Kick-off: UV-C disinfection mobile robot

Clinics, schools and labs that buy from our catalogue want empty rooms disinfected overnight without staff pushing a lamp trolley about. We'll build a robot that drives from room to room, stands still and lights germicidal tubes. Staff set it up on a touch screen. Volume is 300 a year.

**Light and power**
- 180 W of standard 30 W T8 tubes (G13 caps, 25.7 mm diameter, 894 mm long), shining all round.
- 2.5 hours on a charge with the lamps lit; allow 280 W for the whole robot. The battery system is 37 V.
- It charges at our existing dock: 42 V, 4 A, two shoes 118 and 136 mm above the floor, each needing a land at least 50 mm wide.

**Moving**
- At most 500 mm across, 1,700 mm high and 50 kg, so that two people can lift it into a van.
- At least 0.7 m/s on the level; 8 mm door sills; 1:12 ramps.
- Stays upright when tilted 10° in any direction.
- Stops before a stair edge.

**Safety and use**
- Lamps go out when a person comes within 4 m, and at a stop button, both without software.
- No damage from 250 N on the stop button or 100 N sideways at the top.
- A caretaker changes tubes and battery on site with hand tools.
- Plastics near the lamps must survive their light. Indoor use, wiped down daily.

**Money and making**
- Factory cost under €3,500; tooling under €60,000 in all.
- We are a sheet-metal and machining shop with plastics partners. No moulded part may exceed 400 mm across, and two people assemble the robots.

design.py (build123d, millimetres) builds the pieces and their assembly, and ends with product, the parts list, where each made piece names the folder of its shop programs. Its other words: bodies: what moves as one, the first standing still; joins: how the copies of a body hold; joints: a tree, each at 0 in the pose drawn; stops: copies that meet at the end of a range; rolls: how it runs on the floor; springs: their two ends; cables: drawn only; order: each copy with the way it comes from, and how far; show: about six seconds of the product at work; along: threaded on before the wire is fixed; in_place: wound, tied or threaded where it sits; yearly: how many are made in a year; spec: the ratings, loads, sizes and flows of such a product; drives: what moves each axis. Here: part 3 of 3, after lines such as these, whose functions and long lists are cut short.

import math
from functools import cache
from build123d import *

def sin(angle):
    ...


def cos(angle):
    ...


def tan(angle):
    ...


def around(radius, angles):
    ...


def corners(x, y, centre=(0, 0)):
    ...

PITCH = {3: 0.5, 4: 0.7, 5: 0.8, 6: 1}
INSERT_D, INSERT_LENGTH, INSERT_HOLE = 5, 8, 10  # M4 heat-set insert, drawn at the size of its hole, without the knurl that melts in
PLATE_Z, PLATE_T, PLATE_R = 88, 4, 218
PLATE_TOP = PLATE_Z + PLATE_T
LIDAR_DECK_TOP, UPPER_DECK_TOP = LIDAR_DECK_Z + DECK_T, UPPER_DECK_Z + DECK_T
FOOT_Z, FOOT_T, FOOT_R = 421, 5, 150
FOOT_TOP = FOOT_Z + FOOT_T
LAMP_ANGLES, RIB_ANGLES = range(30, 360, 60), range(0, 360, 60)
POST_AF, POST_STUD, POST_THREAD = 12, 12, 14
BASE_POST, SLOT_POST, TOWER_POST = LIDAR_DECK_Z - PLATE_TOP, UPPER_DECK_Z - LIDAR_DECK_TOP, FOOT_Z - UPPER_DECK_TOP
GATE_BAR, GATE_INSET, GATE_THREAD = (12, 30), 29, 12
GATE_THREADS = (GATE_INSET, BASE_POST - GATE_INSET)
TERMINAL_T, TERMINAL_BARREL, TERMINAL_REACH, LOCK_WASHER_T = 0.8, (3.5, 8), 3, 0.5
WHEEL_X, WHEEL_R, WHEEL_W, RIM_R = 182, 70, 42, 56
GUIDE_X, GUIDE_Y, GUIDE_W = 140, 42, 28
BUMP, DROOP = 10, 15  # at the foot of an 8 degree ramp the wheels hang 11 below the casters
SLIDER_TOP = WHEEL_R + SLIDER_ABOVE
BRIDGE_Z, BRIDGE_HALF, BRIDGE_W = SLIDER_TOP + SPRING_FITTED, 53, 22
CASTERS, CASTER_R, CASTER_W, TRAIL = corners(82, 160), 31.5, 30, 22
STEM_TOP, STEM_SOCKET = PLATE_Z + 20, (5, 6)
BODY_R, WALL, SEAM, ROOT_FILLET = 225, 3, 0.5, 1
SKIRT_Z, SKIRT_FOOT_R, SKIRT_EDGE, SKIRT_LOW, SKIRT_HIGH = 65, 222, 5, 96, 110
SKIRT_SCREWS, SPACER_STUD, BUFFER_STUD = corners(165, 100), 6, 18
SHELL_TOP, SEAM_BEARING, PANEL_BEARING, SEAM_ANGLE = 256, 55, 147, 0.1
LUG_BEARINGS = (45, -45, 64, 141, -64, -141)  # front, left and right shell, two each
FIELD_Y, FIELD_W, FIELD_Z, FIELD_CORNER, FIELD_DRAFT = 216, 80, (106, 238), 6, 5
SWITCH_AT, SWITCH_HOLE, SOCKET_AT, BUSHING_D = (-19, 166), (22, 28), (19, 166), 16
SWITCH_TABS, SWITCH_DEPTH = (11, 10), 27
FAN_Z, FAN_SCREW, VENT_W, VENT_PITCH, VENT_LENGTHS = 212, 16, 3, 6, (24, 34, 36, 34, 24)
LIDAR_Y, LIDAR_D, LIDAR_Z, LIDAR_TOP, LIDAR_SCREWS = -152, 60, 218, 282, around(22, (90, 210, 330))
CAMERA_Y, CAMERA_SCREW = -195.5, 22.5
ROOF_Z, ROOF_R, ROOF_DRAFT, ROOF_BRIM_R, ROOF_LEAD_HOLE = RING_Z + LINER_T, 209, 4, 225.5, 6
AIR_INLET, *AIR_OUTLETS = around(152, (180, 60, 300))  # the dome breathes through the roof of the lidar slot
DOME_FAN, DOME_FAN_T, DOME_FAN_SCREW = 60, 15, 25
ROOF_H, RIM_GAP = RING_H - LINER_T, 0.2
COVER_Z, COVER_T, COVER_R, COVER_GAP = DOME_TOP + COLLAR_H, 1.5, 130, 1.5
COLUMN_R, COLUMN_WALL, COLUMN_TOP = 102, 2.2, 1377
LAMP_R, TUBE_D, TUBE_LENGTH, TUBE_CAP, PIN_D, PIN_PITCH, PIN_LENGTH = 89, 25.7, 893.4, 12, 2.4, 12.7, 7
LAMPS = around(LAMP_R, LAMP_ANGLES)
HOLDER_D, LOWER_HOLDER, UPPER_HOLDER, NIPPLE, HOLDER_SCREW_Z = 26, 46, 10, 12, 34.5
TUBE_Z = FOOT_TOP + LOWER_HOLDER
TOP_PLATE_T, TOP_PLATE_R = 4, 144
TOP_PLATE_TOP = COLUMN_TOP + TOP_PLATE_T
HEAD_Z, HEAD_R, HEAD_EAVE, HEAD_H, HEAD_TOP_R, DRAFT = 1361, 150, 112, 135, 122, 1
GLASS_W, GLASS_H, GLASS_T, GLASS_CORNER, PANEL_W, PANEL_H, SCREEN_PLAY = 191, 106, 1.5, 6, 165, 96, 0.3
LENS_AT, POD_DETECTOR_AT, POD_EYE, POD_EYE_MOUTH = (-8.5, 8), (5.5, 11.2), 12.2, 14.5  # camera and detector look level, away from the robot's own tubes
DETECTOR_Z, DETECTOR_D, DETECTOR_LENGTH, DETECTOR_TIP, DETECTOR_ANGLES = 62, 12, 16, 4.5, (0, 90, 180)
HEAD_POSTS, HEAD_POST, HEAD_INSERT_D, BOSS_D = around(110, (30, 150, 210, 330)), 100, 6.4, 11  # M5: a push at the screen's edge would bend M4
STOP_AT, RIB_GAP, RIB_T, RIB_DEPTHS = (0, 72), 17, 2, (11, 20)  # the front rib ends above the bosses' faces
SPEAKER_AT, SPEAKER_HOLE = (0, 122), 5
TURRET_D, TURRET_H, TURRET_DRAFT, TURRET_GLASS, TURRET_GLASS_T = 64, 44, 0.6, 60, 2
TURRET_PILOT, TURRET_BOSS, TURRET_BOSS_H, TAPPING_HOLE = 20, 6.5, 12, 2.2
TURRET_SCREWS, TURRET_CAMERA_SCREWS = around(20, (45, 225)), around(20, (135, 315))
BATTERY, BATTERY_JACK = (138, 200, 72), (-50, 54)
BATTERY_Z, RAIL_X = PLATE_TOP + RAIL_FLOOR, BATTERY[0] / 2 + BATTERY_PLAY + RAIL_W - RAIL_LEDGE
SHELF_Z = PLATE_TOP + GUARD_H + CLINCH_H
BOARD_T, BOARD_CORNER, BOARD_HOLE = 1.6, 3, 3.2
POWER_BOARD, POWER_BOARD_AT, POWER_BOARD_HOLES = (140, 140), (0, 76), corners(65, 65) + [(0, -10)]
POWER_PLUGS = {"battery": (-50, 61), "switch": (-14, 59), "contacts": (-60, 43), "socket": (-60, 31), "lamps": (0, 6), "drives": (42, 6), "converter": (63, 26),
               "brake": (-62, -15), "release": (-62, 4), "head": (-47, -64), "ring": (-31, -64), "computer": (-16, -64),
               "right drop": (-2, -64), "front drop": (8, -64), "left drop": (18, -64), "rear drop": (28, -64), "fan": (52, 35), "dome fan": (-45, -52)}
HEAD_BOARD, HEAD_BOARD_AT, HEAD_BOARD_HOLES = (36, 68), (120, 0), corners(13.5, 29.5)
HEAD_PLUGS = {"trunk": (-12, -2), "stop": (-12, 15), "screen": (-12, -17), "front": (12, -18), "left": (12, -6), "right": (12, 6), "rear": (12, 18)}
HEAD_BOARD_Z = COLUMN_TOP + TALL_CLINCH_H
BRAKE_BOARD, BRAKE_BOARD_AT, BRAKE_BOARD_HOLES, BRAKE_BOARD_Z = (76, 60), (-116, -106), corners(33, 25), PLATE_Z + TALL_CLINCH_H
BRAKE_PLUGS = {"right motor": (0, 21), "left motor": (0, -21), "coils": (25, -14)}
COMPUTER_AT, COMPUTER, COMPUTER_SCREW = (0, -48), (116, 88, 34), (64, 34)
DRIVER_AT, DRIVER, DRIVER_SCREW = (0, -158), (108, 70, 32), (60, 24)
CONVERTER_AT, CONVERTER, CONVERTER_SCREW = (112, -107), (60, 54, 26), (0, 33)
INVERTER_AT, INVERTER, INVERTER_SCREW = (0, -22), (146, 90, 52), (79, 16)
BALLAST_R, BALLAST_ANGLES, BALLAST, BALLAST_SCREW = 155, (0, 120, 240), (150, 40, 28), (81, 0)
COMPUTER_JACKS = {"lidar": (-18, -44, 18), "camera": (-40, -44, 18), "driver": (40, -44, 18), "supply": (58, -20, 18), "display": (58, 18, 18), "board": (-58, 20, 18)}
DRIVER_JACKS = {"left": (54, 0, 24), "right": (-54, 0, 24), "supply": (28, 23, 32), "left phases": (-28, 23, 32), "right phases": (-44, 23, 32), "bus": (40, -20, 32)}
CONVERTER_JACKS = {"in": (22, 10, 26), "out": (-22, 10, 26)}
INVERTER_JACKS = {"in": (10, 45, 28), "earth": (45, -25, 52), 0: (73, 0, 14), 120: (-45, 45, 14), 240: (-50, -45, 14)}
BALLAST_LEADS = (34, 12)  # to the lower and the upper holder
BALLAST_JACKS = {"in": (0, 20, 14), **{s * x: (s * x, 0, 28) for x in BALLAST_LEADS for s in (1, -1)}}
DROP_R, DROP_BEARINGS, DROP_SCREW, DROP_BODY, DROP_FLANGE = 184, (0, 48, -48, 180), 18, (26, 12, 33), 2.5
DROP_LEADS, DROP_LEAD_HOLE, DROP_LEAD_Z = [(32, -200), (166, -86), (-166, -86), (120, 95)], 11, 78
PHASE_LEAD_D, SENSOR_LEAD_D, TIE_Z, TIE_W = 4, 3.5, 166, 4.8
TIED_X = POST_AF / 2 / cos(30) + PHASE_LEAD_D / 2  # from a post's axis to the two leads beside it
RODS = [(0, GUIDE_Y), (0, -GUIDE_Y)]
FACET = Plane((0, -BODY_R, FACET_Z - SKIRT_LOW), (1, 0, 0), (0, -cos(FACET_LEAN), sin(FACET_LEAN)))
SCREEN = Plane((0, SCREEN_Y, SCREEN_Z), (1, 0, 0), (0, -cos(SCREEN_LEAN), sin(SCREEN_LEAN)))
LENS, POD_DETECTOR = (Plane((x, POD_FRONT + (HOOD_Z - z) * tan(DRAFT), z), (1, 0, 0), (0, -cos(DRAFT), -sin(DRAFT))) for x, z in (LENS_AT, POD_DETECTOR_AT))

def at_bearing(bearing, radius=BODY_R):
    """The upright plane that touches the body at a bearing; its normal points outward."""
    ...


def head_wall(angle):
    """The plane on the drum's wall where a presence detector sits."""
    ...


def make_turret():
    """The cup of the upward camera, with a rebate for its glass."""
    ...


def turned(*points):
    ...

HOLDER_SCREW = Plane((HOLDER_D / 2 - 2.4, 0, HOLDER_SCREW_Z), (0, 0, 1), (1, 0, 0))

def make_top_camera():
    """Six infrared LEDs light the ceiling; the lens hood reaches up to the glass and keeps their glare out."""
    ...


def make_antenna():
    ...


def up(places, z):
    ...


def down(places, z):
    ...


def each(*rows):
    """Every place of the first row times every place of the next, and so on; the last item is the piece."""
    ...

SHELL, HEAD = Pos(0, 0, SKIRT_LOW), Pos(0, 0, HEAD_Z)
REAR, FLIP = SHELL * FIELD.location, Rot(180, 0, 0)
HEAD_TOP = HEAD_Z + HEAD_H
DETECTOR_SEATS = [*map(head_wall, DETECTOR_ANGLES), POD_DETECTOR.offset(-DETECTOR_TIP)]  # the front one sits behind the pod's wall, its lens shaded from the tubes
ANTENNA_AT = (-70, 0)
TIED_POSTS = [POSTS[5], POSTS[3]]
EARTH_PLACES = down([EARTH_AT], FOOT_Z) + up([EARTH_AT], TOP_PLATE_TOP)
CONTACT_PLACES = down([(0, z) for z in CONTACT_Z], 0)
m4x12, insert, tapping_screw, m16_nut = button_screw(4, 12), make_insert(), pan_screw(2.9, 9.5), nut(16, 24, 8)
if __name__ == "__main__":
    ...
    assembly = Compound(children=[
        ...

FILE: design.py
        Pos(*ANTENNA_AT, HEAD_TOP - WALL) * make_antenna(),  # Antenna-1
        Pos(0, 0, HEAD_TOP) * make_turret(),  # Turret-1
        Pos(0, 0, HEAD_TOP + TURRET_BOSS_H) * make_top_camera(),  # Top camera-1
        *each(down(TURRET_SCREWS, HEAD_TOP - WALL) + up(TURRET_CAMERA_SCREWS, HEAD_TOP + TURRET_BOSS_H + BOARD_T), tapping_screw),  # Turret screw
        Pos(0, 0, HEAD_TOP + TURRET_H - TURRET_GLASS_T) * turned((0, 0), (TURRET_GLASS / 2, 0), (TURRET_GLASS / 2, TURRET_GLASS_T), (0, TURRET_GLASS_T)),  # Turret glass-1
    ])


# Wiring

def lead(d, finish, *way, start="frame", riding=0):
    """A cable along straight runs, bent to three and a half diameters at each corner. So many corners ride with its start."""
    way = [Vector(p) for p in way]
    runs = [(b - a).normalized() for a, b in zip(way, way[1:])]
    through = [[start, way[0], runs[0]]]
    for n, (corner, before, after) in enumerate(zip(way[1:], runs, runs[1:])):
        reach, body = 3.5 * d * tan(before.get_angle(after) / 2), start if n < riding else "frame"
        through += [[body, corner - before * reach, before], [body, corner + after * reach, after]]
    through.append(["frame", way[-1], runs[-1]])
    return {"d": d, "finish": f"{finish} rubber", "through": [[body, [round(v, 2) for v in at], [round(v, 3) for v in run]] for body, at, run in through]}


def plug(name, z, dx=0.0, dy=0.0):
    """The two points of a lead that rises from a plug of a board to the height z."""
    (x, y), (bx, by), foot = next((plugs[name], at, foot) for plugs, at, foot in BOARDS if name in plugs)
    return [(bx + x + dx, by + y + dy, foot + BOARD_T), (bx + x + dx, by + y + dy, z)]


def jack(unit, name, *away):
    """A socket of a cased unit, after a point that lies so far from it."""
    jacks, (x, y), z = UNITS[unit]
    at = Vector(x, y, z) + Vector(jacks[name])
    return [at + Vector(away), at]


def into_display(x, y):
    return [Vector(0, 0, HEAD_Z) + SCREEN.from_local_coords((x, y, -depth)) for depth in (48, GLASS_T + 20)]


def turned_by(angle, *points):
    return [Vector(p).rotate(Axis.Z, angle) for p in points]


def lamp_leads(ballast, side):
    """From both holders of one tube to its ballast."""
    (x, y), (hx, hy), top = around(LAMP_R, [30 * side])[0], around(27, [30 * side])[0], UPPER_DECK_TOP + BALLAST[2]
    outer, inner = (side * along for along in BALLAST_LEADS)
    lower = [(x, y, FOOT_TOP + 1), (x, y, 385), (BALLAST_R, outer, 360), (BALLAST_R, outer, top)]
    upper = [(x, y, COLUMN_TOP - 1), (x, y, 1405), (hx, hy, 1405), (hx, hy, 400), (BALLAST_R, inner, 372), (BALLAST_R, inner, top)]
    return [lead(4, "white", *turned_by(ballast, *way)) for way in (lower, upper)]


def motor_lead(side, s, d, outer, low, *rest):
    """One of a motor's two leads, the outer (1) or inner (-1): it rises with the slider, arches over to the cable tie on a post, and leaves it at the height low."""
    shift = outer * PHASE_LEAD_D / 2
    x, y, top = abs(TIED_POSTS[0][0]) + TIED_X, TIED_POSTS[0][1] - shift, 205 + shift
    way = [(WHEEL_X - 6, shift, WHEEL_R), (103, shift, WHEEL_R), (103, shift, top), (x, y, top), (x, y, low)]
    return lead(d, "black", *[(s * x, y, z) for x, y, z in way], *rest, start=f"{side} slider", riding=2)


def switch_lead(d, colour, pole, tab, *way):
    """To a tab of the main switch, of which each pole has three."""
    x, z = pole * SWITCH_TABS[0] / 2 - SWITCH_AT[0], SWITCH_AT[1] + tab * SWITCH_TABS[1]
    return lead(d, colour, *way, (*way[-1][:2], z), (x, way[-1][1] + 4, z), (x, FIELD_Y - SWITCH_DEPTH, z))


def drop_lead(k, name, above, below):
    """From the power board, down through a grommet in the base plate, into the end of a drop sensor."""
    hole, place = DROP_LEADS[k], Rot(0, 0, DROP_BEARINGS[k]) * Pos(0, -DROP_R, DROP_LEAD_Z)
    end = min(((place * Pos(s * DROP_BODY[0] / 2, 0)).position for s in (1, -1)), key=lambda p: (p - Vector(hole)).length)
    return lead(3, "grey", *plug(name, above[0][2]), *above, (*hole, 160), *[(x, y, DROP_LEAD_Z) for x, y in (hole, *below)], end)


def detector_lead(k, name, *way):
    """From the head board into the back of a presence detector."""
    back = [(HEAD * DETECTOR_SEATS[k].location * Pos(0, 0, -DETECTOR_LENGTH - away)).position for away in (9, 0)]
    return lead(2, "grey", *plug(name, way[0][2]), *way, *back)


def barrel(place, d, away):
    """The mouth of a ring terminal at a place, after a point that lies so far from it."""
    mouth = TERMINAL_T + TERMINAL_BARREL[1]
    return [(place * Pos(d + TERMINAL_REACH, 0, z)).position for z in (mouth + away, mouth)]


def earth_lead(place, offset, *way):
    start = jack("inverter", "earth")[1] + Vector(offset, 0, 0)
    return lead(2.5, "green", start, start + Vector(0, 0, 14), *way, *barrel(place * Pos(0, 0, LOCK_WASHER_T), 4, 20))

BOARDS = [(POWER_PLUGS, POWER_BOARD_AT, SHELF_Z), (HEAD_PLUGS, HEAD_BOARD_AT, HEAD_BOARD_Z), (BRAKE_PLUGS, BRAKE_BOARD_AT, BRAKE_BOARD_Z)]
UNITS = {"computer": (COMPUTER_JACKS, COMPUTER_AT, SHELF_Z), "driver": (DRIVER_JACKS, DRIVER_AT, PLATE_TOP),
         "converter": (CONVERTER_JACKS, CONVERTER_AT, PLATE_TOP), "inverter": (INVERTER_JACKS, INVERTER_AT, UPPER_DECK_TOP)}
PORT_Z, MAINS_Z = SHELF_Z + COMPUTER_JACKS["lidar"][2], UPPER_DECK_TOP + BALLAST_JACKS["in"][2]
BALLAST_INLETS = [(x, y, MAINS_Z) for x, y in around(BALLAST_R - BALLAST[1] / 2, BALLAST_ANGLES)]
LED_Z = ROOF_Z + ROOF_H / 2 + 1
BATTERY_JACK_Z = BATTERY_Z + BATTERY_JACK[1]


def copies(name, *numbers):
    return [f"{name}-{n}" for n in numbers]


def every(name, count):
    return copies(name, *range(1, count + 1))


def put(names, way=(0, 0, 1), travel=60):
    return {"put": [names] if isinstance(names, str) else names, "from": list(way), "travel": travel}


def group(name, first, *steps):
    return {"group": name, "steps": [{"put": [first]}, *steps]}


ABOVE, BELOW, BEHIND, AHEAD = (0, 0, 1), (0, 0, -1), (0, 1, 0), (0, -1, 0)
SIDES = {1: ("left", 1), 2: ("right", -1)}
CASTER_NAMES = {1: "rear left", 2: "front left", 3: "rear right", 4: "front right"}
MOTOR_FIXED = {"Motor axle": ("steel", 105), "Motor stator": ("dark grey steel", 370), "Motor winding": ("copper", 220), "Motor Hall board": ("green plastic", 5),
               "Cup bearing inner ring": ("steel", 7), "Cover bearing inner ring": ("steel", 13)}
MOTOR_TURNING = {"Motor magnets": ("nickel", 235), "Motor cup": ("black paint", 335), "Motor cover": ("black paint", 90), "Motor encoder ring": ("black plastic", 4),
                 "Cup bearing outer ring": ("steel", 15), "Cover bearing outer ring": ("steel", 26), "Tyre": ("black rubber", 260)}


def rotor(k):
    return [f"{name}-{k}" for name in MOTOR_TURNING] + copies("Motor cover screw", *range(6 * k - 5, 6 * k + 1))


def stator(k):
    return [f"{name}-{k}" for name in MOTOR_FIXED]


def module_steps(k):
    side, s = SIDES[k]
    pair, bushes = (2 * k - 1, 2 * k), 4 * k - 3
    return [
        group(f"{side} slider", f"Slider-{k}", put(copies("Bush", bushes, bushes + 1), BELOW), put(copies("Bush", bushes + 2, bushes + 3)),
              put(stator(k) + rotor(k), (s, 0, 0)), put(f"Axle cap-{k}", BELOW, 90), put(copies("Cap screw", *pair), BELOW)),
        group(f"{side} bridge", f"Upper block-{k}", put(f"Buffer-{k}", BELOW)),
        group(f"{side} module", f"Lower block-{k}", put(copies("Dowel", *pair)), put(copies("Guide rod", *pair)), put(copies("Rod foot screw", *pair), BELOW),
              put(copies("Stop washer", *pair), travel=120), put(f"@{side} slider", travel=160), put(copies("Spring", *pair)), put(f"@{side} bridge"), put(copies("Rod top screw", *pair)))]


def shell_steps(name, lugs, bearing, *steps):
    """A shell of the lower body: its lugs are bonded in, then it slides in level, over the skirt's rim and under the lidar deck."""
    lug_steps = [step for n in lugs for step in (put(f"Shell lug-{n}", -at_bearing(LUG_BEARINGS[n - 1]).z_dir, 30), put(f"Lug insert-{n}", BELOW, 30))]
    return [group(name.lower(), f"{name}-1", *lug_steps, *steps), put(f"@{name.lower()}", at_bearing(bearing).z_dir, 150),
            put(copies("Lug top screw", *lugs)), put(copies("Lug screw", *lugs), BELOW)]


def earth_steps(k, way):
    return [put(f"Earth {name}-{k}", way) for name in ("washer", "terminal", "screw")]


def tube_step(k):
    (x, y), angle = LAMPS[k - 1], LAMP_ANGLES[k - 1]
    out = Vector(cos(angle), sin(angle), 0)
    return {"put": [f"Tube-{k}", *copies("Tube cap", 2 * k - 1, 2 * k)], "path": [list(out * 28), [0, 0, -12], list(out * 130)], "turn": {"at": [x, y, TUBE_Z], "axis": [0, 0, 1], "angle": 90}}


def made(name, material, finish, **more):
    return {name: {"folder": name.lower().replace(" ", "_").replace("-", "_"), "material": material, "finish": finish, **more}}


def bought(name, what, finish, grams, material="ABS", **more):
    return {name: {"bought": what, "finish": finish, "material": material, "grams": grams, **more}}


def standard(what, *names, finish="zinc steel"):
    return {name: {"bought": what, "finish": finish} for name in names}


def thread(d, start, end, male=False, pitch=None):
    return {"male": male, "d": d, "pitch": pitch or PITCH[d], "from": list(start), "to": list(end)}


def tapped(d, places, z0, z1):
    return [thread(d, (x, y, z0), (x, y, z1)) for x, y in places]


def post_threads(length, stud):
    foot = thread(6, (0, 0, -2), (0, 0, -POST_STUD), male=True) if stud else thread(6, (0, 0, 0), (0, 0, POST_THREAD))
    return [thread(6, (0, 0, length), (0, 0, length - POST_THREAD)), foot]


def spacer_threads(d, length, stud):
    return [thread(d, (0, 0, 0), (0, 0, -stud), male=True), thread(d, (0, 0, length), (0, 0, length - 2.5 * d))]


STEEL, TURNING_STEEL, ALUMINIUM, SHEET_ALUMINIUM = "mild steel S235", "free-cutting steel 11SMnPb30", "aluminium 6061-T6", "aluminium 5052-H32"
WHITE, WHITE_PAINT, GREY, BLACK = "#f6f6f8 plastic", "#f6f6f8 paint", "#858b90 plastic", "#121214 plastic"
GLOW = "#7df3f7 plastic"
HUB_MOTOR = "5.5 inch brushless hub motor 36 V 150 W, 1 N m/A, 1.5 ohm, with Hall sensors, 1024-line encoder and bearings 6001-2RS and 6003-2RS"
CASTER, TUBE = "2.5 inch swivel caster with M10 stem, 400 N", "UV-C germicidal tube T8 30 W G13"
SCREEN_UNIT, STOP = "7 inch touch display with controller and Wi-Fi, 12 V 6 W", "emergency stop button 16 mm, 2 NC, 3 A"
NIPPLE_THREAD = thread(10, (0, 0, 0), (0, 0, -NIPPLE), male=True, pitch=1)

product = {
    "name": "UV-C disinfection robot",
    "yearly": 300,
    "pieces": {
        **made("Base plate", STEEL, "black paint"),
        **made("Lidar deck", STEEL, "zinc steel"),
        **made("Upper deck", STEEL, "zinc steel"),
        **made("Base post", TURNING_STEEL, "zinc steel", threads=post_threads(BASE_POST, False)),
        **made("Gate post", ALUMINIUM, "aluminium", threads=post_threads(BASE_POST, False) + [thread(4, (0, GATE_BAR[1] / 2, z), (0, GATE_BAR[1] / 2 - GATE_THREAD, z)) for z in GATE_THREADS]),
        **made("Slot post", TURNING_STEEL, "blackened steel", threads=post_threads(SLOT_POST, True)),
        **made("Tower post", TURNING_STEEL, "zinc steel", threads=post_threads(TOWER_POST, True)),
        **made("Battery guard", "steel DC01", "zinc steel"),
        **made("Guard liner", "ABS V0", BLACK),
        **made("Battery pad", "foam", "dark grey foam"),
        **made("Battery rail", "acetal (POM)", BLACK),
        **made("Battery stop", STEEL, "zinc steel"),
        **made("Sensor bracket", SHEET_ALUMINIUM, "aluminium"),
        **made("Lower block", ALUMINIUM, "black anodised aluminium"),
        **made("Upper block", ALUMINIUM, "aluminium"),
        **made("Slider", ALUMINIUM, "aluminium"),
        **made("Axle cap", "structural steel S355", "zinc steel"),
        **made("Guide rod", "hardened shaft steel", "chrome"),
        **made("Spring", "spring steel", "blackened steel"),
        **made("Skirt", "ABS V0", GREY),
        **made("Front shell", "ABS V0", WHITE_PAINT),
        **made("Left shell", "ABS V0", WHITE_PAINT),
        **made("Right shell", "ABS V0", WHITE_PAINT),
        **made("Seam strip", "ABS V0", WHITE_PAINT),
        **made("Rear panel", "ABS V0", WHITE_PAINT),
        **made("Shell lug", "ABS V0", WHITE),
        **made("Window", "acrylic", BLACK),
        **made("Charging contact", "brass C360", "nickel"),
        **made("Slot floor", "ABS", BLACK),
        **made("Slot roof", "ABS V0", BLACK),
        **made("Light ring", "PC", GLOW),
        **made("Dome", "ABS V0", WHITE_PAINT),
        **made("Collar", "ABS V0", "#858b90 paint"),
        **made("Foot plate", SHEET_ALUMINIUM, "aluminium"),
        **made("Foot cover", SHEET_ALUMINIUM, WHITE_PAINT),
        **made("Column", "aluminium 6063-T6", "#ececee paint"),
        **made("Reflector", "aluminium 1050-H14", "#a6f4f6 anodised aluminium"),
        **made("Top plate", SHEET_ALUMINIUM, "aluminium"),
        **made("Head shell", "ASA", WHITE_PAINT),
        **made("Chin", "ASA", WHITE_PAINT),
        **made("Turret", "ASA", WHITE),
        **made("Power board", "FR4", "green plastic"),
        **made("Head board", "FR4", "green plastic"),
        **made("Brake board", "FR4", "green plastic"),
        **made("Liner pad", "foam", "dark grey foam"),

        **{name: {"bought": HUB_MOTOR, "finish": finish, "grams": grams} for name, (finish, grams) in {**MOTOR_FIXED, **MOTOR_TURNING, "Motor cover screw": ("zinc steel", 0.7)}.items()},
        **bought("Caster stem", CASTER, "blackened steel", 70, "steel", threads=[thread(10, (0, 0, PLATE_Z), (0, 0, STEM_TOP), male=True, pitch=1.5)]),
        **bought("Caster fork", CASTER, "black paint", 180, "steel"),
        **bought("Caster wheel", CASTER, "#242426 rubber", 85, "TPU"),
        **bought("Bush", "wrapped plain bush ISO 3547 12 x 14 x 15, PTFE-lined bronze", "bronze", 5, "sintered bronze"),
        **bought("Stop washer", "rubber washer 11.5 x 22 x 2", "black rubber", 1, "rubber"),
        **bought("Buffer", "rubber buffer 20 x 30 with M6 x 18 stud", "black rubber", 16, "rubber", threads=[thread(6, (0, 0, 0), (0, 0, BUFFER_STUD), male=True)]),
        **bought("Grommet", "push-in rubber grommet for a 44 mm hole", "black rubber", 5, "rubber"),
        **bought("Lead grommet", "push-in rubber grommet for an 11 mm hole", "black rubber", 1, "rubber"),
        **{name: {"bought": f"push-in rubber grommet for a 70 mm hole in {t} mm plate", "finish": "black rubber", "material": "rubber", "grams": 8}
           for name, t in (("Foot grommet", FOOT_T), ("Top grommet", TOP_PLATE_T))},
        **bought("Cable tie", "cable tie 4.8 mm", BLACK, 1, "PA6", flexible=True),
        **bought("Contact terminal", "crimp ring terminal M3, bent", "tin", 0.6, "copper"),
        **bought("Earth terminal", "crimp ring terminal M4, bent", "tin", 0.8, "copper"),
        **bought("Earth washer", "serrated lock washer DIN 6798 A 4.3", "zinc steel", 0.2, "steel"),
        **bought("Battery", "lithium-ion battery 37 V 24 Ah with protection board and thermistor, in a hard case with socket and pull strap", "#1f63c8 plastic", 4400),
        **bought("Computer", "fanless navigation computer with inertial sensor, 12 V 20 W", "dark grey paint", 520, "aluminium"),
        **bought("Motor driver", "two-channel hub motor servo driver 24-48 V, 15 A a channel, with quick-stop input", "black paint", 380, "aluminium"),
        **bought("Converter", "DC converter 20-60 V to 12 V 5 A", "aluminium", 160, "aluminium"),
        **bought("Inverter", "sine inverter 36 V DC to 220 V 300 W, isolated, with remote enable and thermal cut-out", "#2f5f9e paint", 800, "aluminium"),
        **bought("Ballast", "electronic ballast 220 V for 2 x 30 W T8", "light grey plastic", 190),
        **bought("Lidar", "2D time-of-flight lidar 270 degrees, 12 V 3 W", BLACK, 190, threads=tapped(3, LIDAR_SCREWS, 0, 7)),
        **bought("Depth camera", "USB depth camera 90 x 25 x 25, 5 V 2 W", "dark grey paint", 75, "aluminium", threads=tapped(3, [(CAMERA_SCREW, 0), (-CAMERA_SCREW, 0)], 0, 7)),
        **bought("Drop sensor", "laser time-of-flight distance switch 5 V 20 mA, class 1, 2 degree beam, 2 m range, 250 Hz", BLACK, 9),
        **bought("LED strip", "self-adhesive addressable RGB LED strip 12 V 7 W", "white plastic", 35, "silicone"),
        **bought("Fan", "fan 40 x 40 x 10, 12 V 1 W", BLACK, 14, threads=tapped(3, corners(FAN_SCREW, FAN_SCREW), 0, 10)),
        **bought("Dome fan", "fan 60 x 60 x 15, 12 V 1.5 W", BLACK, 35),
        **bought("Main switch", "snap-in rocker switch KCD4, two poles, on-off-on, 30 A", BLACK, 16, "PA6"),
        **bought("Charging socket", "panel socket GX16, 2 poles, 7 A", "nickel", 14, "zinc", threads=[thread(16, (0, 0, 0), (0, 0, -12), male=True, pitch=1)]),
        **bought("Tube", TUBE, GLOW, 125, "glass"),
        **bought("Tube cap", TUBE, "aluminium", 5, "aluminium"),
        **bought("Lower holder", "G13 lamp holder 250 V 2 A, tall, with M10 x 1 nipple and locating peg", "#d9d9dc plastic", 30, "ceramic",
                 threads=[NIPPLE_THREAD, thread(3, HOLDER_SCREW.origin, HOLDER_SCREW.from_local_coords((0, 0, -8)))]),
        **bought("Upper holder", "G13 lamp holder 250 V 2 A, sprung, with M10 x 1 nipple and locating peg", "#d9d9dc plastic", 12, "ceramic", threads=[NIPPLE_THREAD]),
        **bought("Screen glass", SCREEN_UNIT, "#0b2a5c plastic", 75, "glass"),
        **bought("Display", SCREEN_UNIT, "dark grey plastic", 260),
        **bought("Presence detector", "passive infrared presence detector 12 mm, 12 V, 120 degrees, 5 m range, with normally closed solid-state relay 0.3 A", "#c9cbd0 plastic", 4),
        **bought("Stop switch", STOP, BLACK, 12, "PA6", threads=[thread(16, (0, 0, 0), (0, 0, -14), male=True, pitch=1)]),
        **bought("Stop button", STOP, "#c81e1e plastic", 5),
        **bought("Top camera", "USB navigation camera module with M12 lens and 850 nm LED ring, 5 V 1.5 W", BLACK, 22),
        **bought("Pod camera", "USB camera module with 8 mm lens, 5 V", BLACK, 2),
        **bought("Speaker", "self-adhesive loudspeaker 36 mm, 4 ohm 3 W", "blackened steel", 24, "steel"),
        **bought("Antenna", "self-adhesive Wi-Fi antenna", BLACK, 2),
        **bought("Turret glass", "infrared filter glass 60 x 2", "#26282c plastic", 14, "glass"),
        **bought("Skirt spacer", "hexagon spacer M4 x 20, male and female", "brass", 6, "brass", threads=spacer_threads(4, PLATE_Z - SKIRT_Z - WALL, SPACER_STUD)),
        **bought("Lug spacer", "self-clinching standoff 24 long, unthreaded, for M4", "zinc steel", 4.5, "steel"),
        **bought("Cover spacer", "hexagon spacer M3 x 25, male and female", "brass", 5, "brass", threads=spacer_threads(3, COVER_Z - FOOT_TOP, SPACER_STUD)),
        **bought("Head spacer", "hexagon spacer M5 x 100, male and female, class 8.8 steel", "zinc steel", 43, "steel", threads=spacer_threads(5, HEAD_POST, INSERT_LENGTH)),
        **bought("Head insert", "brass heat-set insert M5, 8 long, for a 6.4 mm hole", "brass", 0.85, "brass", threads=[thread(5, (0, 0, 0), (0, 0, -INSERT_LENGTH))]),

        # The screws of posts, column and wheel modules go in with medium thread lock.
        **standard("ISO4762 M6x16", "Post screw", "Module screw"),
        **standard("ISO4762 M6x12", "Gate screw", finish="blackened steel"),
        **standard("ISO7380 M6x16", "Gate foot screw"),
        **standard("ISO7040 M6", "Post nut"),
        **standard("ISO4762 M6x20", "Column screw"),
        **standard("ISO4762 M5x16", "Rod top screw"),
        **standard("ISO7380 M4x30", "Lug screw"),
        **standard("ISO10642 M5x16", "Rod foot screw"),
        **standard("ISO10642 M5x20", "Cap screw"),
        **standard("ISO10642 M4x8", "Rail screw"),
        **standard("ISO7380 M4x6", "Guard screw", "Earth screw"),
        **standard("ISO7380 M4x8", "Unit screw", "Dome screw"),
        **standard("ISO7380 M4x10", "Skirt screw"),
        **standard("ISO7380 M5x12", "Head screw"),
        **standard("ISO7380 M4x12", "Battery stop screw", "Panel screw"),
        **standard("ISO7380 M4x12", "Lug top screw", finish="blackened steel"),
        **standard("ISO7380 M3x6", "Board screw", "Drop sensor screw", "Bracket screw", "Deck screw", "Terminal screw"),
        **standard("ISO7380 M3x6", "Cover screw", finish=WHITE_PAINT),
        **standard("ISO7380 M3x6", "Liner screw", finish="blackened steel"),
        **standard("ISO7380 M3x8", "Computer screw", "Sensor screw", "Contact screw", "Chin screw"),
        **standard("ISO7380 M3x8", "Ring screw", finish="blackened steel"),
        **standard("ISO7380 M3x10", "Fan screw"),
        **standard("ISO7380 M3x20", "Dome fan screw"),
        **standard("ISO7045 M3x6", "Holder screw", finish="blackened steel"),
        **standard("TAPPING 2.9x9.5", "Turret screw"),
        **standard("ISO2338 4x12", "Dowel", "Gate dowel", finish="steel"),
        **standard("ISO7089 M10", "Caster washer"),
        **standard("ISO7040 M10", "Caster nut"),
        **standard("ISO4035 M10x1", "Holder nut"),
        **standard("ISO4035 M16x1", "Socket nut", "Stop nut"),
        **standard("INSERT M4x8", "Lug insert", finish="brass"),
        **standard("STANDOFF M3x8", "Shelf standoff"),
        **standard("STANDOFF M3x10", "Head standoff", "Brake standoff"),
    },
    "bodies": {
        "frame": ["Base plate-1"],
        **{f"{side} slider": [f"Slider-{k}", f"Axle cap-{k}", *copies("Cap screw", 2 * k - 1, 2 * k), *copies("Bush", *range(4 * k - 3, 4 * k + 1)), *stator(k)] for k, (side, _) in SIDES.items()},
        **{f"{side} rotor": rotor(k) for k, (side, _) in SIDES.items()},
        **{f"{name} fork": [f"Caster fork-{k}"] for k, name in CASTER_NAMES.items()},
        **{f"{name} roller": [f"Caster wheel-{k}"] for k, name in CASTER_NAMES.items()},
    },
    "joins": [
        *[[f"Bush-{n}", f"Slider-{(n + 3) // 4}", "press"] for n in range(1, 9)],
        *[[f"Stop washer-{n}", f"Guide rod-{n}", "press"] for n in range(1, 5)],
        *[[f"Dowel-{n}", f"Lower block-{(n + 1) // 2}", "press"] for n in range(1, 5)],
        *[[f"Gate dowel-{n}", f"Gate post-{(n + 1) // 2}", "press"] for n in range(1, 9)],
        # The standoffs clinch into the sheet, and the knurled inserts are melted in
        *[[name, "Battery guard-1", "press"] for name in every("Shelf standoff", 9)],
        *[[name, "Top plate-1", "press"] for name in every("Head standoff", 4)],
        *[[name, "Base plate-1", "press"] for name in every("Lug spacer", 6) + every("Brake standoff", 4)],
        *[[f"Lug insert-{n}", f"Shell lug-{n}", "press"] for n in range(1, 7)],
        *[[name, "Head shell-1", "press"] for name in every("Head insert", 4)],
        *[[f"Shell lug-{2 * k + n}", shell, "glue"] for k, shell in enumerate(("Front shell-1", "Left shell-1", "Right shell-1")) for n in (1, 2)],
        ["Seam strip-1", "Left shell-1", "glue"], ["Seam strip-2", "Right shell-1", "glue"], ["Window-1", "Front shell-1", "glue"],
        *[[name, other, "glue"] for name in every("Liner pad", 2) for other in ("Battery guard-1", "Guard liner-1")],
        ["Battery pad-1", "Battery stop-1", "glue"], ["Cable tie-1", "Base post-5", "tie"], ["Cable tie-2", "Base post-3", "tie"],
        ["LED strip-1", "Slot roof-1", "glue"], ["Main switch-1", "Rear panel-1", "snap"],
        *[[f"Tube cap-{n}", f"Tube-{(n + 1) // 2}", "glue"] for n in range(1, 13)],
        ["Speaker-1", "Top plate-1", "glue"], ["Pod camera-1", "Chin-1", "glue"], ["Presence detector-4", "Chin-1", "glue"], ["Turret glass-1", "Turret-1", "glue"],
        *[[name, "Head shell-1", "glue"] for name in ("Screen glass-1", "Antenna-1", *every("Presence detector", 3))],
    ],
    "joints": [
        *[{"name": f"{side} suspension", "type": "slide", "on": "frame", "moves": f"{side} slider", "at": [s * GUIDE_X, GUIDE_Y, WHEEL_R], "axis": [0, 0, 1],
           "range": [-DROOP, BUMP]} for side, s in SIDES.values()],
        *[{"name": f"{side} wheel", "type": "hinge", "on": f"{side} slider", "moves": f"{side} rotor", "at": [s * WHEEL_X, 0, WHEEL_R], "axis": [1, 0, 0]} for side, s in SIDES.values()],
        *[{"name": f"{name} swivel", "type": "hinge", "on": "frame", "moves": f"{name} fork", "at": [*CASTERS[k - 1], 77], "axis": [0, 0, 1]} for k, name in CASTER_NAMES.items()],
        *[{"name": f"{name} caster", "type": "hinge", "on": f"{name} fork", "moves": f"{name} roller", "at": [CASTERS[k - 1][0], CASTERS[k - 1][1] - TRAIL, CASTER_R], "axis": [1, 0, 0]}
          for k, name in CASTER_NAMES.items()],
    ],
    "stops": [{"joint": f"{side} suspension", "at": at, "between": [f"Slider-{k}", stop]}
              for k, (side, _) in SIDES.items() for at, stop in ((BUMP, f"Buffer-{k}"), (-DROOP, f"Stop washer-{2 * k}"))],
    "springs": [{"copy": f"Spring-{2 * k - 1 + n}", "from": [f"{side} slider", [s * GUIDE_X, s * y, SLIDER_TOP]], "to": ["frame", [s * GUIDE_X, s * y, BRIDGE_Z]]}
                for k, (side, s) in SIDES.items() for n, (_, y) in enumerate(RODS)],
    "rolls": {"along": [0, -1, 0], "wheels": [*[[f"{side} wheel", f"Tyre-{k}"] for k, (side, _) in SIDES.items()], *[[f"{name} caster", f"Caster wheel-{k}"] for k, name in CASTER_NAMES.items()]]},
    # 0.8 m/s on a 140 mm tyre; 0.3 m/s backward, on mapped ramps and wherever the inertial sensor reads over 1 degree.
    # The driver brakes and quick-stops by torque, 2.4 N m a wheel: with the rolling drag that is 77 N on any slope, under the 79 N that would lift the rear casters.
    # It stops the robot in 0.20 m on the level and in 0.11 m down 8 degrees, the sensors' delay included.
    # The brake is electrical, as on all such hub motors: the driver while it has its supply, and the brake board whenever it has none. That only slows
    # the robot to a creep on a slope, so it parks, charges and lights its lamps on level floor.
    "drives": [{"joint": f"{side} wheel", "by": [f"Motor stator-{k}", f"Motor magnets-{k}"], "rated": 4, "peak": 12, "speed": 655, "brake": False} for k, (side, _) in SIDES.items()],
    # 37 V, 16 A at most: battery, 20 A fuse, main switch, then three fused branches on the power board, each with a plug of its own kind.
    #   drives, 10 A fuse, relays K1 and K3: motor driver, set to take 8 A and give a motor 12 A peak. Each motor has a lead with five Hall and two encoder wires
    #     to the driver, and one with three phases, which reaches the driver through the brake board
    #   lamps, 10 A fuse, relays K2 and K4: inverter, 6 A; its 220 V, 0.9 A feed three ballasts, each with four two-core leads to the holders of two tubes
    #   logic, 5 A fuse: converter, 12 V 5 A, for the computer, which feeds the lidar (12 V) and the depth camera (USB) and commands the driver over RS-485
    # The two relays of a branch lie in series, and each breaks 20 A at 200 V DC. The first charges the load through a small relay (K5, K6) and a 50 ohm PTC
    #   thermistor, 0.85 A at most, and the second then bridges both. The controller reads both outlets at each step, and starts nothing if a relay has stuck.
    # 12 V, 2 A from the power board's own regulator: relay coils, brake board, both fans, LED strip, and through the trunk the head board, presence detectors and display
    # 5 V, 0.1 A: controller and drop sensors. The display feeds both head cameras, the infrared ring, the speaker and the antenna.
    # 42 V, 4 A charging: contacts or socket, through a diode each and a 7.5 A fuse. A bleeder keeps each inlet dead; above 25 V there the controller keeps the lamps off.
    # The 220 V is isolated from the battery. Foot and top plate each have an earth lead from the inverter; the column is bonded to them by twelve screws in bare threads.
    # Stop button, without software: one contact opens the driver's quick-stop input, which halts the robot within 0.7 s. The other feeds the coils of K1 to K6:
    #   the lamps go out at once, and capacitors hold the drives for 1.4 s more. The controller's watchdog, when the computer falls silent, acts in the same order.
    # Brake board: its relays fall back only once the driver's supply is down to 18 V. They part the motors from the driver and close two phases through 1.5 ohm,
    #   1.9 N m a wheel at full speed; a second later they short the third. The main switch's third position lifts them, for wheeling the robot by hand.
    # Four presence detectors of 120 degrees look level to the left, right, back and front, and none sees the tubes. Their contacts, closed only while powered and clear,
    #   lie in series in the feed of K2, K4, K6 and the inverter's remote enable, so that a person, a pulled plug, a broken core or a dead detector puts the lamps out.
    #   The robot lights its lamps only while it stands, station by station: after 60 s of a clear chain and a spoken warning. A trip latches them off until both are repeated.
    #   No round starts until staff have confirmed on the screen that the rooms are searched and the way in is locked.
    # A drop sensor that loses the floor, or its lead, makes the controller quick-stop the driver itself: 0.20 m, of 0.29 m in hand, or 0.25 m at a slanting edge.
    "cables": [
        *[motor_lead(side, s, SENSOR_LEAD_D, -1, 135, (s * 100, -118, 135), *jack("driver", side, s * 40, 0, 0)) for side, s in SIDES.values()],
        motor_lead("left", 1, PHASE_LEAD_D, 1, 142, (106, -152, 142), (-100, -152, 142), *plug("left motor", 142, dx=-7)[::-1]),
        motor_lead("right", -1, PHASE_LEAD_D, 1, 150, *plug("right motor", 140, dx=-7)[::-1]),
        *[lead(PHASE_LEAD_D, "blue", *jack("driver", f"{side} phases", 0, 0, z - PLATE_TOP - DRIVER[2])[::-1], *plug(f"{side} motor", z, dx=3)[::-1]) for side, z in (("left", 158), ("right", 148))],
        *[lead(3.5, colour, *plug("battery", 212, dx=3.6 * s), (BATTERY_JACK[0] + 3.6 * s, 168, 212), *[(BATTERY_JACK[0] + 2 * s, y, BATTERY_JACK_Z) for y in (168, BATTERY[1] / 2)])
          for colour, s in (("red", 1), ("black", -1))],
        # The leads of the rear panel have slack for it to come 100 away
        *[switch_lead(3.5, "red", 1, tab, *plug("switch", 220 - 3 * s, dx=2.85 * s), (80 - 3 * s, 158, 220 - 3 * s)) for s, tab in ((1, 1), (-1, 0))],
        *[switch_lead(2, "white", -1, tab, *plug("release", 231 - 2 * s, dx=-2 * s), (-34 - 2 * s, 152, 231 - 2 * s)) for s, tab in ((1, -1), (-1, 0))],
        *[lead(2.5, colour, *plug("contacts", top, dx=dx), (x, 160, top), (x, 160, low), *barrel(REAR * place, 3, 18))
          for colour, dx, top, x, low, place in (("red", 2.5, 226, -70, 136, CONTACT_PLACES[1]), ("black", -2.5, 226, -75, 122, CONTACT_PLACES[0]))],
        lead(4, "black", *plug("socket", 236), (-90, 150, 236), (-88, 180, 150), (-SOCKET_AT[0], 180, SOCKET_AT[1]), (-SOCKET_AT[0], FIELD_Y - 16, SOCKET_AT[1])),
        lead(2.5, "black", *plug("fan", 236), (92, 145, 236), (92, 160, 150), (60, 185, 150), (48, 208, FAN_Z), (20, 208, FAN_Z)),
        lead(6, "orange", *plug("drives", 226), (28, -112, 226), (28, -112, 168), *jack("driver", "supply", 0, 0, 21)),  # supply and quick-stop
        lead(3, "white", *plug("brake", 226), (-84, -20, 226), *plug("coils", 226)[::-1]),
        lead(6, "black", *plug("lamps", 208), (10, 64, 238), *jack("inverter", "in", 0, 41, 0)),  # supply and remote enable
        lead(4, "red", *plug("converter", 222), (80, 40, 222), (134, -20, 222), *jack("converter", "in", 0, 0, 80)),
        lead(4, "yellow", *jack("converter", "out", 0, 0, PORT_Z - PLATE_TOP - CONVERTER[2])[::-1], *jack("computer", "supply", 20, 0, 0)),
        lead(4, "grey", (0, LIDAR_Y, LIDAR_Z), (0, LIDAR_Y, PORT_Z), *jack("computer", "lidar", 0, -36, 0)),
        lead(4, "black", (-45, CAMERA_Y, 230), (-70, CAMERA_Y, 230), (-70, -135, 208), *jack("computer", "camera", 0, -23, 0)),
        lead(4, "blue", *jack("computer", "driver", 0, -22, 0)[::-1], (50, -150, 185), *jack("driver", "bus", 0, 0, 30)),
        lead(3, "blue", *plug("computer", 214), (-76, -4, PORT_Z), *jack("computer", "board", -18, 0, 0)),
        drop_lead(0, "front drop", [(13, -112, 222), (13, -112, 180)], []),
        drop_lead(1, "left drop", [(60, -86, 240), (*DROP_LEADS[1], 240)], []),
        drop_lead(2, "right drop", [(-60, -86, 240), (*DROP_LEADS[2], 240)], []),
        drop_lead(3, "rear drop", [(112, 32, 208), (*DROP_LEADS[3], 190)], [(36, DROP_LEADS[3][1]), (36, DROP_R)]),
        lead(2.5, "black", *plug("dome fan", 211), (-9, 50, 216), (-9, 50, 318), (-100, 32, 318), (-108, 10, 300), (AIR_INLET[0] + DOME_FAN / 2, 10, 300)),
        lead(3, "black", *plug("ring", 211), (-3, 71, 234), (-3, 71, 305), (22, 110, 305), (18, 165, LED_Z), (0, 190, LED_Z), (0, ROOF_R + 0.8, LED_Z)),
        lead(5, "black", *plug("head", 221), (-10, 58, 236), (-10, 58, 356), (-6, 6, 385), (-6, 6, 1425), *plug("trunk", 1425)[::-1]),
        lead(5, "black", *jack("computer", "display", 22, 0, 0)[::-1], (72, 15, 234), (0, 49, 234), (0, 49, 354), (6, -6, 378), (6, -6, 1402),
             (-10, 60, 1425), (60, 100, 1436), (85, 20, 1448), (22, -30, 1436), *into_display(22, 5)),
        earth_lead(EARTH_PLACES[0], 1.6), earth_lead(EARTH_PLACES[1], -1.6, (14, -24, 385), (14, -24, 1402)),
        lead(5, "brown", *jack("inverter", 0, 20, 0, 0)[::-1], (115, 0, MAINS_Z), BALLAST_INLETS[0]),
        lead(5, "brown", *jack("inverter", 120, 0, 55, 0)[::-1], BALLAST_INLETS[1]),
        lead(5, "brown", *jack("inverter", 240, 0, -20, 0)[::-1], BALLAST_INLETS[2]),
        *[cable for ballast in BALLAST_ANGLES for side in (1, -1) for cable in lamp_leads(ballast, side)],
        # Each lead between the head shell and the top plate has a loop, so that it is plugged with the shell held 150 higher
        lead(3, "red", *plug("stop", 1462), (70, -55, 1466), (25, -10, 1462), (30, 45, 1450), (*STOP_AT, 1446), (*STOP_AT, HEAD_TOP - 30)),
        lead(3, "yellow", *plug("screen", 1414), (45, 5, 1414), (45, 70, 1416), (80, 30, 1434), (48, -50, 1430), *into_display(48, 0)),
        detector_lead(0, "left", (115, -30, 1456), (70, -40, 1456), (60, 10, 1456), (116, 0, 1446), (116, 0, 1430)),
        detector_lead(1, "rear", (112, 70, 1412), (60, 120, 1412), (-80, 100, 1450), (-50, 70, 1423), (0, 105, 1423)),
        detector_lead(2, "right", (112, 33, 1440), (60, 50, 1468), (-70, 30, 1468), (-70, -40, 1430)),
        detector_lead(3, "front", (112, -75, 1404), (30, -125, 1390), (POD_DETECTOR_AT[0], -148, 1390)),
        lead(3, "black", (0, 0, HEAD_TOP + TURRET_BOSS_H), (0, 0, 1465), *into_display(-5, 22)),
        lead(2, "black", *[(HEAD * LENS.location * Pos(0, 0, -WALL - away)).position for away in (4, 24)], (LENS_AT[0], -150, 1390), (-30, -112, 1388), (-75, -20, 1392), (-45, 10, 1416), *into_display(-30, -15)),
        lead(2, "red", (*SPEAKER_AT, TOP_PLATE_TOP + 14), (*SPEAKER_AT, 1408), (-88, 88, 1412), (-80, 20, 1455), *into_display(-45, 5)),
        lead(1.2, "black", (ANTENNA_AT[0], -25, HEAD_TOP - WALL - 1), (ANTENNA_AT[0], -25, 1470), *into_display(-52, 22)),
    ],
    "order": [
        {"put": ["Base plate-1"]},
        put(every("Lug spacer", 6) + every("Brake standoff", 4), BELOW), put(every("Base post", 5)), put(every("Post screw", 5), BELOW),
        *[step for k in range(1, 5) for step in (group(f"gate {k}", f"Gate post-{k}", put(copies("Gate dowel", 2 * k - 1, 2 * k), BELOW)), put(f"@gate {k}"))],
        put(every("Gate foot screw", 4), BELOW),
        *module_steps(1), *module_steps(2), put("@left module", BELOW, 180), put("@right module", BELOW, 180), put(every("Module screw", 4)),
        {"put": every("Cable tie", 2), "in_place": "tied"},
        put(every("Drop sensor", 4), BELOW), put(every("Drop sensor screw", 8), BELOW), put(every("Lead grommet", 4)),
        put(every("Skirt spacer", 4), BELOW), put("Skirt-1", BELOW, 130), put(every("Skirt screw", 4), BELOW),
        *[put([f"Caster stem-{k}", f"Caster fork-{k}", f"Caster wheel-{k}"], BELOW) for k in CASTER_NAMES],
        put(every("Caster washer", 4)), put(every("Caster nut", 4)),
        put(every("Battery rail", 2), travel=180), put(every("Rail screw", 4)),

        group("guard", "Battery guard-1", put(every("Shelf standoff", 9), BELOW, 90), put(every("Liner pad", 2), BELOW, 90), put("Guard liner-1", BELOW, 90)), put("@guard", travel=180), put(every("Guard screw", 4)),
        put(["Motor driver-1", "Converter-1"], travel=180), put(every("Unit screw", 6)),
        put(["Power board-1", "Computer-1"], travel=100), put("Brake board-1", travel=180), put(every("Board screw", 9) + every("Computer screw", 4)),

        group("sensors", "Sensor bracket-1", put(["Lidar-1", "Depth camera-1"]), put(every("Sensor screw", 5), BELOW)),
        group("lidar deck", "Lidar deck-1", put("Grommet-1"), put("@sensors", BELOW), put(every("Bracket screw", 4), BELOW), put("Slot floor-1"), put(every("Liner screw", 4)),
              put("Slot post-2"), put("Post nut-1", BELOW)),
        put("@lidar deck"), put(copies("Slot post", 1, 3, 4, 5, 6) + every("Gate screw", 4)),
        *shell_steps("Left shell", (3, 4), 100, put("Seam strip-1", -at_bearing(SEAM_BEARING).z_dir, 15)),
        *shell_steps("Right shell", (5, 6), -100, put("Seam strip-2", -at_bearing(-SEAM_BEARING).z_dir, 15)),
        *shell_steps("Front shell", (1, 2), 0, put("Window-1", -FACET.z_dir, 30)),

        group("upper deck", "Upper deck-1", put("Grommet-2"), put("Slot roof-1", BELOW), put("LED strip-1", BELOW), put("Light ring-1", BELOW), put(every("Ring screw", 6), BELOW),
              put(["Inverter-1", "Dome fan-1", *every("Ballast", 3)]), put(every("Deck screw", 10) + every("Dome fan screw", 4))),
        put("@upper deck"), put(every("Tower post", 6)),

        group("column", "Foot plate-1", put("Foot grommet-1"), *earth_steps(1, BELOW), put(every("Lower holder", 6)), put(every("Holder nut", 6), BELOW),
              *[put(f"Holder screw-{k + 1}", (cos(a), sin(a), 0), 30) for k, a in enumerate(LAMP_ANGLES)],
              put("Column-1"), put(every("Column screw", 6), BELOW)),
        put("@column"), put(copies("Post screw", *range(6, 12))), put(every("Cover spacer", 4)),
        put("Dome-1", travel=1100), put(every("Dome screw", 6)), put("Collar-1", travel=1000), put("Foot cover-1", travel=1000), put(every("Cover screw", 4)),
        put(every("Reflector", 6), travel=1000),

        group("chin", "Chin-1", put("Pod camera-1", -LENS.z_dir, 8), {"put": ["Presence detector-4"], "path": [list(POD_DETECTOR.z_dir * -5), [0, 0, 30]]}),
        group("top plate", "Top plate-1", put("Top grommet-1"), *earth_steps(2, ABOVE), put(every("Head standoff", 4), BELOW), put(every("Upper holder", 6), BELOW), put(copies("Holder nut", *range(7, 13))),
              put(["Head board-1", "Speaker-1"]), put(copies("Board screw", 10, 11, 12, 13)), put("@chin", BELOW), put(every("Chin screw", 2), BELOW)),
        put("@top plate"), put(copies("Column screw", *range(7, 13))),
        group("turret", "Turret-1", put("Top camera-1"), put(copies("Turret screw", 3, 4)), put("Turret glass-1")),
        group("head", "Head shell-1", put(every("Head insert", 4), BELOW, 140), put("@turret"), put(copies("Turret screw", 1, 2), BELOW),
              put(["Stop switch-1", "Stop button-1"]), put(["Stop nut-1", "Antenna-1"], BELOW, 140),
              *[put(f"Presence detector-{k + 1}", head_wall(a).z_dir, 30) for k, a in enumerate(DETECTOR_ANGLES)],
              put(["Screen glass-1", "Display-1"], SCREEN.z_dir), put(every("Head spacer", 4), BELOW, 140)),
        put("@head", travel=160), *[{"put": [f"Head screw-{k + 1}"], "path": [[0, 0, -40], [x, y, 0]]} for k, (x, y) in enumerate(HEAD_POSTS)],

        put("Battery-1", BEHIND, 340), group("battery stop", "Battery stop-1", put("Battery pad-1", AHEAD)),
        put("@battery stop", BEHIND, 140), put(every("Battery stop screw", 2), BEHIND, 140),
        group("rear panel", "Rear panel-1", put([*every("Charging contact", 2), "Main switch-1", "Charging socket-1"], BEHIND),
              put([*every("Contact screw", 4), *every("Contact terminal", 2), "Socket nut-1", "Fan-1"], AHEAD), put(every("Terminal screw", 2), AHEAD),
              put(every("Fan screw", 4), BEHIND)),
        put("@rear panel", BEHIND, 100), put(every("Panel screw", 4), BEHIND),
        *[tube_step(k) for k in range(1, 7)],
    ],
    "show": [
        {"move": {"roll": 150, **{f"{name} swivel": 180 for name in CASTER_NAMES.values()}}, "seconds": 1},
        {"move": {"roll": 700}, "seconds": 1.5},
        {"move": {"roll": 780, "left suspension": BUMP}, "seconds": 0.4},
        {"move": {"roll": 860, "left suspension": 0, "right suspension": BUMP}, "seconds": 0.4},
        {"move": {"roll": 940, "right suspension": 0}, "seconds": 0.4},
        {"move": {"roll": 1100}, "seconds": 0.6},
        {"light": True, "seconds": 2},
    ],
    "spec": {"size": [452, 452, 1540], "grams": 43000, "volts": 37, "watts": 280, "run_hours": 2.5,
             "loads": [{"on": "Stop button-1", "newtons": 250, "way": list(BELOW)}, {"on": "Head shell-1", "newtons": 100, "way": list(BEHIND)}]},
}
